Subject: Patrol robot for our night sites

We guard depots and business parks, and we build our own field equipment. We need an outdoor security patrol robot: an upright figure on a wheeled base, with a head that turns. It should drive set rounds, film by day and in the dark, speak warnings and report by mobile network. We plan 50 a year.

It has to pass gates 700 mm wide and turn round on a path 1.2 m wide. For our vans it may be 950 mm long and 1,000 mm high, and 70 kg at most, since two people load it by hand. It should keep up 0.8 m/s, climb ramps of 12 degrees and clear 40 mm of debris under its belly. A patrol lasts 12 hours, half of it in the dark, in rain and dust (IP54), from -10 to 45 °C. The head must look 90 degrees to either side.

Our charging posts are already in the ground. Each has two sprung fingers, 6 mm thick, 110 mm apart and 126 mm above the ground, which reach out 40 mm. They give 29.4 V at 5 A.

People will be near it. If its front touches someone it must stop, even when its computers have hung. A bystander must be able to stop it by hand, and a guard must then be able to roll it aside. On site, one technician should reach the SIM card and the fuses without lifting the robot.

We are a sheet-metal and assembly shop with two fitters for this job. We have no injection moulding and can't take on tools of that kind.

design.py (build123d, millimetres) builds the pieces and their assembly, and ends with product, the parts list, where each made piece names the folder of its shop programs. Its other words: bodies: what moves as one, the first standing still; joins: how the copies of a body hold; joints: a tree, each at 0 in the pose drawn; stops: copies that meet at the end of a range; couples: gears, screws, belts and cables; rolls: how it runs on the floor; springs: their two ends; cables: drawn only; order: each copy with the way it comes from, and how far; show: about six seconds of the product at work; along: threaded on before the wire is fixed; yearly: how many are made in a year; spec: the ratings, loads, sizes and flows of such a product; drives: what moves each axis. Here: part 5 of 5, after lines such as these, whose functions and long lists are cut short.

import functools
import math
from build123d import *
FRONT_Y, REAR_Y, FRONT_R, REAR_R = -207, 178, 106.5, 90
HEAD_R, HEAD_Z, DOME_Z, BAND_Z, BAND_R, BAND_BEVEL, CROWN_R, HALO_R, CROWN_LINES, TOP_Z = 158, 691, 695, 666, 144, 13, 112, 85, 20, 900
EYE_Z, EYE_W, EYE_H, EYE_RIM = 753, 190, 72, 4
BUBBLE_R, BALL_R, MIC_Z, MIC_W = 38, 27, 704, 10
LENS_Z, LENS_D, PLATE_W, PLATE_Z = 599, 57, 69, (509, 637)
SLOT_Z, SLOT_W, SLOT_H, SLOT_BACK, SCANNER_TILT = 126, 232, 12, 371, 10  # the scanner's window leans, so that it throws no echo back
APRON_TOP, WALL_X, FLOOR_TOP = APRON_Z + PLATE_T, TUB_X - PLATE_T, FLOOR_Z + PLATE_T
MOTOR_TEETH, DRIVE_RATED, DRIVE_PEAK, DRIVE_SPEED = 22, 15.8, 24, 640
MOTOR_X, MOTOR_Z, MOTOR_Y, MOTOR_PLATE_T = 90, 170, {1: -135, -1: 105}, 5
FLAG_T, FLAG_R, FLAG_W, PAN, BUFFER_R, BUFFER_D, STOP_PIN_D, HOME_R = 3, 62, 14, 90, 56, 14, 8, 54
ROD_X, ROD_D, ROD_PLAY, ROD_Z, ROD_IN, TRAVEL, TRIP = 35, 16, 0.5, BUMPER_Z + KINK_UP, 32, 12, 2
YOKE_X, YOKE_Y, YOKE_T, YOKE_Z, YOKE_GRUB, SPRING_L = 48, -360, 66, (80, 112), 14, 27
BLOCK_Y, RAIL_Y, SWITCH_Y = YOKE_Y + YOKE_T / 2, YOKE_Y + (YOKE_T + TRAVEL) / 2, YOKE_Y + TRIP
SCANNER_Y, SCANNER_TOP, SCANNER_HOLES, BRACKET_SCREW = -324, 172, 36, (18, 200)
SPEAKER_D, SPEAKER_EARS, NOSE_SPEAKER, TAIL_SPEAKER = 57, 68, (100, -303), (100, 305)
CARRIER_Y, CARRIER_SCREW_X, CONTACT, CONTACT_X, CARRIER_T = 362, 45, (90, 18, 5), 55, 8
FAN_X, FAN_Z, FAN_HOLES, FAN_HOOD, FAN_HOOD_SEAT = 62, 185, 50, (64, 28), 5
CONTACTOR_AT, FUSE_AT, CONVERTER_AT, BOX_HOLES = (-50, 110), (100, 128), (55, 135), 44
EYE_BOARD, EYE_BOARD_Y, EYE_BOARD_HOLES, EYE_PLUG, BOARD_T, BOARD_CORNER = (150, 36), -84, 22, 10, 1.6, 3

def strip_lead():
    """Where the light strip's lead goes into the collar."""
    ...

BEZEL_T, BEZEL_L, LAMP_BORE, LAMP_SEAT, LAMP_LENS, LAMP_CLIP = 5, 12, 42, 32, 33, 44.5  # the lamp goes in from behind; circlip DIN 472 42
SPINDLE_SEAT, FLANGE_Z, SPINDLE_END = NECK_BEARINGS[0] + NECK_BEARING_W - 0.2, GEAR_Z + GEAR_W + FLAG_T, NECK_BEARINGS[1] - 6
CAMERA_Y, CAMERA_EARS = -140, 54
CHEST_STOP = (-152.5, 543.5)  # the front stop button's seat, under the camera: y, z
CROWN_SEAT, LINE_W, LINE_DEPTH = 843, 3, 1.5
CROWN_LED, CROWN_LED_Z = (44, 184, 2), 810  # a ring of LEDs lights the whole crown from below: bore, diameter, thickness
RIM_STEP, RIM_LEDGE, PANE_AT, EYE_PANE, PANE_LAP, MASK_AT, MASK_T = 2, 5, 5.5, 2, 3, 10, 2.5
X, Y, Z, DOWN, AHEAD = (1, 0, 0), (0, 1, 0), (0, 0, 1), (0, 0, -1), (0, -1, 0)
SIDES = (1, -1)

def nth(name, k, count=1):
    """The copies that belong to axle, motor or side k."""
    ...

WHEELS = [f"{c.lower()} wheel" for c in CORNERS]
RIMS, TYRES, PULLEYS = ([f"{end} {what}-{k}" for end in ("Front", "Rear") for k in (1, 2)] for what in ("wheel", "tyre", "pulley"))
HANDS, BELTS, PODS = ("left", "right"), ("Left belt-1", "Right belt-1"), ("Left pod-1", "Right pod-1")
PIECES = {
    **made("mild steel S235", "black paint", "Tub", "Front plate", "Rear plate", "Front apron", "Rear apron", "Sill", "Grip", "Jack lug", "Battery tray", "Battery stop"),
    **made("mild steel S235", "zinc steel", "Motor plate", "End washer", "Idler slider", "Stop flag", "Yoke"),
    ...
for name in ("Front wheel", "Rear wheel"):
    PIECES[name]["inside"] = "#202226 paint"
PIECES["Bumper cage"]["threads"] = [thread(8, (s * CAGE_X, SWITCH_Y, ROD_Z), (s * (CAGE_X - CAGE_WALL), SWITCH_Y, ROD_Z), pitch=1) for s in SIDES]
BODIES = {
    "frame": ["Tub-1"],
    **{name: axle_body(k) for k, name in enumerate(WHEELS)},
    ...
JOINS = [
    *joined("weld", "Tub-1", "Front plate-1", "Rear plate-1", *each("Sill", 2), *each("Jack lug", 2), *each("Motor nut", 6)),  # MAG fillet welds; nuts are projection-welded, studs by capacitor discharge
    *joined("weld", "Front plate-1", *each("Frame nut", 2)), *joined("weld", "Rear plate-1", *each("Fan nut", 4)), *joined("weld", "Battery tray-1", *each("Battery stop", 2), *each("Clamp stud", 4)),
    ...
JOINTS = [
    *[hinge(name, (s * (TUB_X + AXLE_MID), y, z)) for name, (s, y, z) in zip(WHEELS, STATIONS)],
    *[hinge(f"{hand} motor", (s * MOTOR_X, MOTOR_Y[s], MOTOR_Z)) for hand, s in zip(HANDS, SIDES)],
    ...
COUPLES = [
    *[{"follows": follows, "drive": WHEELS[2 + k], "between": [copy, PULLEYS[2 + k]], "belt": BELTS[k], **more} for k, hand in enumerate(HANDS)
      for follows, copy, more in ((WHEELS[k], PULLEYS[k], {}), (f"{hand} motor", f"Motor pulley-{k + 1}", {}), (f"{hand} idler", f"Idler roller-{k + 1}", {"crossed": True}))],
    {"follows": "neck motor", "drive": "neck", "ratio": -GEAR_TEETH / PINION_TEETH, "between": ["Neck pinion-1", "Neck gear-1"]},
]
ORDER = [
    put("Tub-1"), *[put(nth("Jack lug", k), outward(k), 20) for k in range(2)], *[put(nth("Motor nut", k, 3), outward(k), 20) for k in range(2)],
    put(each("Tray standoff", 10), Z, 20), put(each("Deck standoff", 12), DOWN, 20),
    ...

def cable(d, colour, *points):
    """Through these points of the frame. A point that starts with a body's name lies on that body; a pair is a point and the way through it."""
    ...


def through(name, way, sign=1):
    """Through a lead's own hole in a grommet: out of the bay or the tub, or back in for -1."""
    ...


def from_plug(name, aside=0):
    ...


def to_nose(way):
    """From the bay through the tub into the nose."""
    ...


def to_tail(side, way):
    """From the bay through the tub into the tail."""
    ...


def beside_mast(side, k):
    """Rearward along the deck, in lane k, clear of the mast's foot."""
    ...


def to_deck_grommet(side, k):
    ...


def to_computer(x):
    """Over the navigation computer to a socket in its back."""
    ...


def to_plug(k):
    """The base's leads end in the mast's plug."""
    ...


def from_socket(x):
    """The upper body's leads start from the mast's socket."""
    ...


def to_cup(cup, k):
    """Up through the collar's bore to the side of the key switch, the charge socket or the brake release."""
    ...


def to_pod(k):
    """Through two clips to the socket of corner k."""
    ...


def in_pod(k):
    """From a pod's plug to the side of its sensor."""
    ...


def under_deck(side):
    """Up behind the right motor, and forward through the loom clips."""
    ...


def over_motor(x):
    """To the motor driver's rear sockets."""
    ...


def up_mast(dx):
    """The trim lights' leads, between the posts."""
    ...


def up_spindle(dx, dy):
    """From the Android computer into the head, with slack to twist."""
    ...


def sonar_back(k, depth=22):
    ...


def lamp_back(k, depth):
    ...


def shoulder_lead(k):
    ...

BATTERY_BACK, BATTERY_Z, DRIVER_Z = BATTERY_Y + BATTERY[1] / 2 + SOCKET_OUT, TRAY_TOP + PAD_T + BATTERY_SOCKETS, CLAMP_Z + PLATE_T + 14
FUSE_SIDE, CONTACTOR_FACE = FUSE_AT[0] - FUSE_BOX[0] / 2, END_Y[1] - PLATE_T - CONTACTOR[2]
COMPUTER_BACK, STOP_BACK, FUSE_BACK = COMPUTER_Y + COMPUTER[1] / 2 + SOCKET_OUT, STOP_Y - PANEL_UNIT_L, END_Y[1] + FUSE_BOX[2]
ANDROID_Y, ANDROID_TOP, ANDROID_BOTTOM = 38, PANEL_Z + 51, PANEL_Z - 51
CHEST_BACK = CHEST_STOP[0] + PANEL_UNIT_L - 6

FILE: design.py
# Rails
#   24 V BAT   battery (25.9 V, 27 Ah, protection board) -> fuse holder; minus stars at the battery. Pulling the three fuses isolates it
#   24 V DRIVE 30 A fuse -> contactor -> motor driver, 2 x 10 A rated, 2 x 15 A peak; 4 mm2 cables. The contactor closes only when the board has precharged the driver through 15 ohm
#   24 V AUX   10 A fuse -> key switch -> converter, and beside it -> control board, 0.7 A, 2.3 A with the neck at its peak; its own regulators give 5 V and 3.3 V. Key off drops the contactor
#   24 V SAFE  both bumper relays -> watchdog relay -> both stop buttons (normally closed) -> router's radio stop contact (closed only while it is powered and no stop is sent) -> latching relay K1
#              -> contactor coil, the driver's torque enable and precharge, and the switch that feeds the neck's bridge from 24 V AUX. It has no capacitor, so it falls as soon as the loop opens
#   24 V PUSH  3 A fuse -> brake release button, one pole a side -> both brakes, 0.5 A each. It lies ahead of key and contactor; the controller parks with a tenth of the charge left for it
#   12 V       converter, 10 A -> navigation computer -> Android computer, router, scanner and cameras, 1.9 A in all
#   CHARGE     socket and tail contacts -> the battery's charge port, 29.4 V 5 A; the port is dead until a charger is seen
# Loads and inputs
#   wheel motors, their brakes and encoders   motor driver, one hybrid cable each; commands by CAN from the control board "driver"
#   contactor coil and mirror contact         control board "contactor". K1 is set through the mirror contact, so a welded contactor bars the restart; the torque enable is the second way to stop
#   stop buttons, radio stop, bumper          each, or a broken lead, cuts wheels and neck without the controller and drops the brakes; K1 stays out until a reset is given
#   brake release                             while it is held, the stopped robot rolls by hand
#   neck motor; its encoder and home switch   control board "neck" (bridge, powered only while 24 V SAFE is on) and "encoder"
#   bumper switches                           control board "bumper"; each is on at rest and holds a relay in the stop loop
#   watchdog                                  a timer on the control board, apart from its controller; its relay opens within 0.2 s when the controller or the navigation computer hangs
#   six ultrasonic sensors                    control board "sonar", two chains on one bus
#   lamps; collar, shoulder and head LEDs     control board "lamps", a pair of pins for each; "trim"
#   fans, one drawing in and one blowing out  control board "fans", switched by the driver's temperature
#   scanner                                   navigation computer, Ethernet and 12 V
#   cameras, microphone, speakers             Android computer
# Mean power on a patrol of 12 hours, half of them dark, driving half of the time
#   12 V units, both cameras on day and night, 22 W / 0.9 = 24.4; driver idle 3; logic, sonars and relays 2.3; contactor 1.2; fans 0.8; lamps and trim lights, by night, 6.2
#   driving, halved: rolling 19.2, brakes held open 6, one half turn a minute 6.2 = 15.7. In all 53.6 W, from 629 Wh usable: 11.7 hours
# All leads of the upper body pass the mast plug. Those to the tray and the hood have service loops and in-line plugs, which are left off
CABLES = [
    cable(5, "red", (40, BATTERY_BACK, BATTERY_Z), (36, 160, 120), (14, 222, 146), *through("Tail", "to fuse"), (17, 294, 147), (38, 297, 140), (58, 284, 135), (FUSE_SIDE, 280, 134)),  # battery to fuses
    cable(5, "red", (-40, CONTACTOR_FACE, 104), (-40, 200, 104), (-26, 184, 110), (-8, 198, 126), *through("Tail", "from fuse"), (3, 296, 137), (26, 300, 128), (54, 284, 123), (FUSE_SIDE, 280, 122)),  # contactor to 30 A fuse
    cable(5, "red", (-62, CONTACTOR_FACE, 120), (-62, 192, 126), (-52, 162, 160), *over_motor(-45)),  # contactor to driver
    cable(5, "black", (-40, BATTERY_BACK, BATTERY_Z), (-38, 130, 118), (-26, 152, 145), *over_motor(-15)),  # battery minus to driver
    *[cable(d, "red", (x, FUSE_BACK, FUSE_AT[1]), (x - 6, FUSE_BACK + 14, 130), (x - 50, 312, 138), (x / 3 - 22, 300, 152), *through("Tail", way, -1), (x / 2 - 10, 214, 172), *through("Left deck", way, -1),
            (110, 150, 286), *to_cup(cup, 0)) for d, x, way, cup in ((4, 110, "key", 0), (3, 92, "release", 2))],  # 10 A fuse to key switch, 3 A fuse to brake release
    cable(4, "red", *to_cup(0, 1)[::-1], (124, -30, 290), (104, -130, 276), (80, -198, 272), *through("Board", "key"), (71, -234, 200), (70, -243, 178)),  # key switch to converter
    cable(4, "red", *to_cup(0, 2)[::-1], (122, -30, 300), (84, -98, 290), *from_plug("supply", -2)[::-1]),  # key switch to control board
    cable(4, "black", (-44, BATTERY_BACK, BATTERY_Z - 2), (-38, 132, 106), (22, 146, 102), *under_deck(1), (65, -200, 208), (65, -232, 200), (65, -243, 178)),  # battery minus to converter
    cable(4, "black", (-36, BATTERY_BACK, BATTERY_Z - 2), (-30, 128, 108), (18, 139, 104), *under_deck(-1), (58, -168, 205), (61, -188, 195), (62, -203, 203), *through("Board", "minus", -1), (66, -185, 282), (66, -136, 286),
          *from_plug("supply", 2)[::-1]),  # battery minus to control board
    cable(5, "black", (40, -243, 178), (43, -241, 191), (58, -228, 205), *through("Board", "12 V", -1), (80, -206, 280), (100, -160, 284), *beside_mast(1, 4)[1:], *to_computer(45)),  # 12 V to the computers
    cable(7, "orange", (-25, -125, 204), (-22, -100, 203), (0, -84, 194), (30, -88, 182), (44, -86, DRIVER_Z + 6), (45, -66, DRIVER_Z)),  # left motor
    cable(7, "orange", (25, 95, 204), (25, 70, 203), (40, 52, 198), (62, 54, 183), (56, 58, DRIVER_Z + 6), (45, 36, DRIVER_Z)),  # right motor
    cable(3, "brown", *to_cup(2, 1)[::-1], (118, -20, 308), (60, -110, 300), (-30, -190, 288), *through("Front deck", "brake"), (-58, -198, 205), (-62, -170, 202), (-62, MOTOR_Y[1] - 8, 201)),  # left brake
    cable(3, "brown", *to_cup(2, 2)[::-1], (112, 128, 296), (98, 168, 276), *through("Left deck", "brake"), (84, 160, 204), (66, 136, 202), (62, MOTOR_Y[-1] + 8, 201)),  # right brake
    cable(4, "grey", *from_plug("driver"), (-30, -112, 284), (36, -194, 280), *through("Board", "driver"), (52, -211, 203), (50, -192, 196), (49, -168, 206), (48, -135, 208), (44, -96, 200), (24, -88, DRIVER_Z + 8),
          (15, -66, DRIVER_Z)),  # CAN, torque enable and precharge
    cable(4, "yellow", *from_plug("contactor"), (44, -132, 288), (-50, -122, 290), *to_deck_grommet(-1, 0), *through("Right deck", "contactor"), (-78, 178, 170), (-54, 196, 132), (-50, CONTACTOR_FACE, 126)),  # contactor
    *[cable(2.5, "black", *from_plug("fans", 2 * s), (63 + 14 * s, -150, 280), *to_deck_grommet(s, 1), *to_tail(s, f"{hand} fan"), (s * 18, 286, 192), (s * (FAN_X - 30), 284, FAN_Z))
      for s, hand in zip(SIDES, HANDS)],  # fans
    cable(4, "black", (0, BATTERY_BACK, BATTERY_Z), (8, 150, 124), (60, 178, 168), *through("Left deck", "charge", -1), (102, 140, 280), *to_cup(1, 1)),  # charge socket
    *[cable(3, colour, (s * 25, CARRIER_Y - CARRIER_T - 2.2, SLOT_Z), (s * 25, 338, 127), (s * 8, 302, 142), *through("Tail", f"{hand} contact", -1), (s * 5, 200, 142), (s * 6, 146, 120), (s * 6, BATTERY_BACK, BATTERY_Z))
      for s, hand, colour in zip(SIDES, HANDS, ("red", "black"))],  # contacts
    cable(5, "blue", *to_computer(-45)[::-1], *beside_mast(-1, 4)[:0:-1], (-100, -150, 276), *to_nose("scanner"), (-56, -300, 136), (-42, -316, 150), (-25, SCANNER_Y + 8, 152)),  # scanner
    *[cable(3, "grey", *from_plug("bumper", 4 * s), *to_nose(f"{hand} bumper"), *across, (s * 86, -326, 120), (s * 90, -350, 103), (s * (YOKE_X + 31), SWITCH_Y, ROD_Z))
      for s, hand, across in zip(SIDES, HANDS, ([(-30, -286, 134), (50, -288, 134)], []))],  # bumper switches
    *[cable(3, "black", *from_plug("lamps", 2.5 * s - 5), (0, -190, 284), *to_nose(f"{hand} lamp"), *across, (s * 104, -278, 186), lamp_back(k, 80), lamp_back(k, LAMP_SEAT))
      for k, (s, hand, across) in enumerate(zip(SIDES, HANDS, ([(-36, -284, 140), (50, -282, 148)], [(-84, -286, 150)])))],  # headlamps
    *[cable(3, "black", *from_plug("lamps", 2.5 * s + 5), (23 + 18 * s, -160, 288), *to_deck_grommet(s, 2), *to_tail(s, f"{hand} lamp"), (s * 14, 286, 222), (s * 50, 284, 230), (s * 120, 280, 226),
            lamp_back(k + 2, 86), lamp_back(k + 2, LAMP_SEAT)) for k, (s, hand) in enumerate(zip(SIDES, HANDS))],  # tail lamps
    cable(3, "grey", *from_plug("sonar", -4), (-36, -190, 280), *to_nose("sonar"), (-54, -290, 165), (-20, -296, 206), sonar_back(4, 36), sonar_back(4)),  # bib sensor
    *[cable(3, "grey", sonar_back(4), (s * 10, -315, 208), (s * 36, -335, 180), *to_pod(k)) for k, s in enumerate(SIDES)],  # on to the front corners
    cable(3, "grey", *from_plug("sonar", 4), (-36, -162, 288), (-108, -90, 282), (-112, 70, 294), (-96, 140, 304), (-25, 185, 314), sonar_back(5, 36), sonar_back(5)),  # collar sensor
    *[cable(3, "grey", sonar_back(5), (s * 14, 202, 312), (s * 64, 190, 304), (s * 80, 187, 280), *to_tail(s, f"{hand} sonar"), (s * 12, 310, 184), (s * 30, 348, 170), *to_pod(k + 2))
      for k, (s, hand) in enumerate(zip(SIDES, HANDS))],  # on to the rear corners
    *[cable(3, "grey", *in_pod(k)) for k in range(4)],  # corner sensors
    cable(2.5, "white", *from_plug("trim", -2.5), (16, -166, 292), (-110, -96, 290), (-116, 70, 300), (-96, 146, 312), (-20, 195, 332), tuple(strip_lead().origin - strip_lead().z_dir * 14),
          tuple(strip_lead().origin)),  # collar light
    cable(3, "grey", *from_plug("link"), (-44, -100, 282), *beside_mast(-1, 5), *to_computer(-15)),  # control board to navigation computer
    # To the mast's plug
    *[cable(d, colour, *from_plug(name, aside), over, *to_plug(k)) for k, (name, aside, over, d, colour) in enumerate((
        ("neck", 0, (28, -90, 282), 4, "red"), ("stop", 0, (30, -130, 294), 3, "yellow"), ("encoder", 0, (8, -88, 282), 4, "grey"), ("trim", 2.5, (10, -130, 296), 2.5, "white")))],
    cable(5, "blue", *to_computer(15)[::-1], *beside_mast(1, 5)[:0:-1], (80, -82, 262), (24, -80, 260), *to_plug(6)),  # Ethernet and 12 V
    cable(3, "black", *to_plug(4)[::-1], (-16, -110, 286), (-44, -185, 292), *to_nose("speaker"), (-44, -288, 138), (-10, -286, 130), (56, -282, 128), (94, -298, 120), (*NOSE_SPEAKER, APRON_TOP + 22)),  # nose speaker
    cable(3, "black", *to_plug(5)[::-1], (20, -82, 256), (84, -80, 256), *to_deck_grommet(1, 3)[1:], *to_tail(1, "speaker"), (12, 304, 164), (40, 322, 136), (88, 314, 120), (*TAIL_SPEAKER, APRON_TOP + 22)),  # tail speaker
    # From the mast's socket
    cable(5, "blue", *from_socket(12), (15, 26, 312), (15, ANDROID_Y, 334), (15, ANDROID_Y, ANDROID_BOTTOM)),  # Android computer
    *[cable(3, "black", *from_socket(s * 26), (s * 38, 26, 312), (s * 45, ANDROID_Y, 334), (s * 45, ANDROID_Y, ANDROID_BOTTOM)) for s in SIDES],  # speakers
    cable(3, "yellow", *from_socket(16), (22, -2, 318), (24, -6, 350), (26, -4, 445), (36, 30, 485), (30, 90, 560), (10, STOP_BACK + 6, 578), (4, STOP_BACK + 6, LENS_Z - 9)),  # stop button
    cable(3, "yellow", (-4, STOP_BACK + 6, LENS_Z - 9), (-10, STOP_BACK + 6, 578), (-50, 98, 545), (-102, 48, 522), (-116, -9, 518), (-100, -62, 518), (-52, -108, 518),
          (-10, CHEST_BACK, 522), (-4, CHEST_BACK, CHEST_STOP[1] - 9)),  # on to the front stop button, outside the mast
    cable(3, "yellow", (4, CHEST_BACK, CHEST_STOP[1] - 9), (10, CHEST_BACK, 522), (16, -104, 485), (18, -88, 440), (18, -84, 362), (18, -70, 324), (18, -57, 336),
          ((18, -56, ANDROID_BOTTOM), Z)),  # on to the radio stop
    cable(3, "yellow", *from_socket(19), (22, -20, 308), (22, -52, 326), (22, -56, ANDROID_BOTTOM)),  # and back
    cable(4, "red", *from_socket(23), (30, -2, 318), (32, -7, 350), (32, -5, 440), (24, 24, 476), (10, 48.5, 492)),  # neck motor
    cable(3, "grey", *from_socket(-16), (-28, -4, 318), (-32, -9, 350), (-32, -5, 440), (-24, 24, 476), (-10, 48.5, 492)),  # neck encoder
    cable(3, "grey", *from_socket(-21), (-33, -4, 318), (-36, -9, 350), (-36, -7, 440), (-30, -20, 500), (-16, -46, 570), (0, -HOME_R, 598), (0, -HOME_R, FLANGE_Z - FLAG_T - 31)),  # home switch
    *[cable(1.6, colour, *up_mast(s), *up_spindle(s - 2.5, -3)[1:], ("head", s, -25, 730), ("head", s, -62, EYE_Z - 9), ("head", s, EYE_BOARD_Y + BOARD_T, EYE_Z - EYE_PLUG))
      for s, colour in zip(SIDES, ("red", "black"))],  # eyes
    *[cable(2.5, "white", *up_mast(s * 3.5), (s * 25, -30, 505), (s * 60, -52, 545), (s * 92, -46, 560), *shoulder_lead(k)) for k, s in enumerate(SIDES)],  # shoulder rings
    # Within the upper body
    cable(4, "blue", (-15, ANDROID_Y, ANDROID_BOTTOM), (-15, 34, 328), (-17, -9, 312), (-20, -52, 328), (-20, -56, ANDROID_BOTTOM)),  # router
    cable(4, "blue", (-45, ANDROID_Y, ANDROID_TOP), (-45, 32, 480), (-44, -30, 540), (-22, -85, 590), (-5, -100, 598), (0, CAMERA_Y + 26, LENS_Z)),  # chest camera
    cable(5, "blue", (15, ANDROID_Y, ANDROID_TOP), (15, 34, 472), *up_spindle(3, 0), ("head", 10, 10, 740), ("head", 0, 0, 795), ("head", 0, 0, CROWN_SEAT - 20)),  # infrared camera
    cable(2.5, "black", (-15, ANDROID_Y, ANDROID_TOP), (-12, 33, 472), *up_spindle(-2.5, 3), ("head", -4, -25, 704), ("head", 0, -110, MIC_Z), ("head", 0, 8.8 - HEAD_R, MIC_Z)),  # microphone
    cable(2.5, "white", ("head", 0, EYE_BOARD_Y + BOARD_T, EYE_Z + EYE_PLUG), ("head", 0, -66, 768), ("head", 0, -50, 790), ("head", 0, -48, CROWN_LED_Z - CROWN_LED[2])),  # crown ring

    cable(2.5, "white", ("head", 2, EYE_BOARD_Y + BOARD_T, EYE_Z + EYE_PLUG), ("head", 4, -70, 768), ("head", 6, -74, 786), ("head", 4, -92, 792), ("head", 0, -107.5, EYE_Z + (EYE_H + PANE_LAP) / 2)),  # rim light
]

product = {
    "name": "Outdoor security patrol robot",
    "yearly": 50,
    "pieces": PIECES,
    "bodies": BODIES,
    "joins": JOINS,
    "joints": JOINTS,
    "couples": COUPLES,
    "stops": [{"joint": "bumper", "at": end, "between": ["Yoke-1", "Bumper cage-1"]} for end in (0, TRAVEL)],
    "springs": [{"copy": f"Bumper spring-{k}", "from": ["bumper", [x, YOKE_Y + YOKE_T, ROD_Z]], "to": ["frame", [x, YOKE_Y + YOKE_T + SPRING_L, ROD_Z]]} for k, x in ((1, ROD_X), (2, -ROD_X))],
    "rolls": {"along": list(AHEAD), "wheels": [list(pair) for pair in zip(WHEELS, TYRES)]},
    "drives": [*[{"joint": WHEELS[2 + k], "by": nth("Drive gearmotor", k) + nth("Drive gearmotor shaft", k), "rated": DRIVE_RATED, "peak": DRIVE_PEAK, "speed": DRIVE_SPEED, "brake": True} for k in range(2)],
               {"joint": "neck", "by": ["Neck gearmotor-1", "Neck gearmotor shaft-1"], "rated": 2, "peak": 5, "speed": 40}],
    "cables": CABLES,
    "order": ORDER,
    "show": [{"light": True, "seconds": 0.4}, {"move": {"roll": 700}, "seconds": 1.8}, {"move": {"neck": 70}, "seconds": 1.1}, {"move": {"neck": -70}, "seconds": 1.6},
             {"move": {"neck": 0, "roll": 1100}, "seconds": 1.2}, {"move": {"bumper": TRAVEL}, "seconds": 0.2}, {"move": {"bumper": 0, "roll": 950}, "seconds": 0.6}],
    # The tub is a vented, splash-proof box under the shell: deck and tray have seals, and its screw holes are closed by the clamped heads alone.
    # The computers and the varnished control board stand in the closed bay over it; foam seals close its foot, its door, waist, torso, shoulders and dome.
    "spec": {"size": [630, 863, TOP_Z], "grams": 56000,
             "volts": 24, "watts": 52, "run_hours": 12, "ip": 54, "use": "outdoor", "celsius": [-10, 45],  # mean power on patrol: it drives half of the time, and its lamps burn by night; the turning camera by day adds 1.6 W. 12 hours are the need; this battery lasts 11.7
             "loads": [{"on": "Bumper cap-1", "newtons": round(2 * DRIVE_PEAK * 1000 / REAR_R, -1), "way": list(Y)},  # both drives at their peak, against a post
                       {"on": "Grip-1", "newtons": 310, "way": list(Z)}]},  # half of the robot in one hand
}
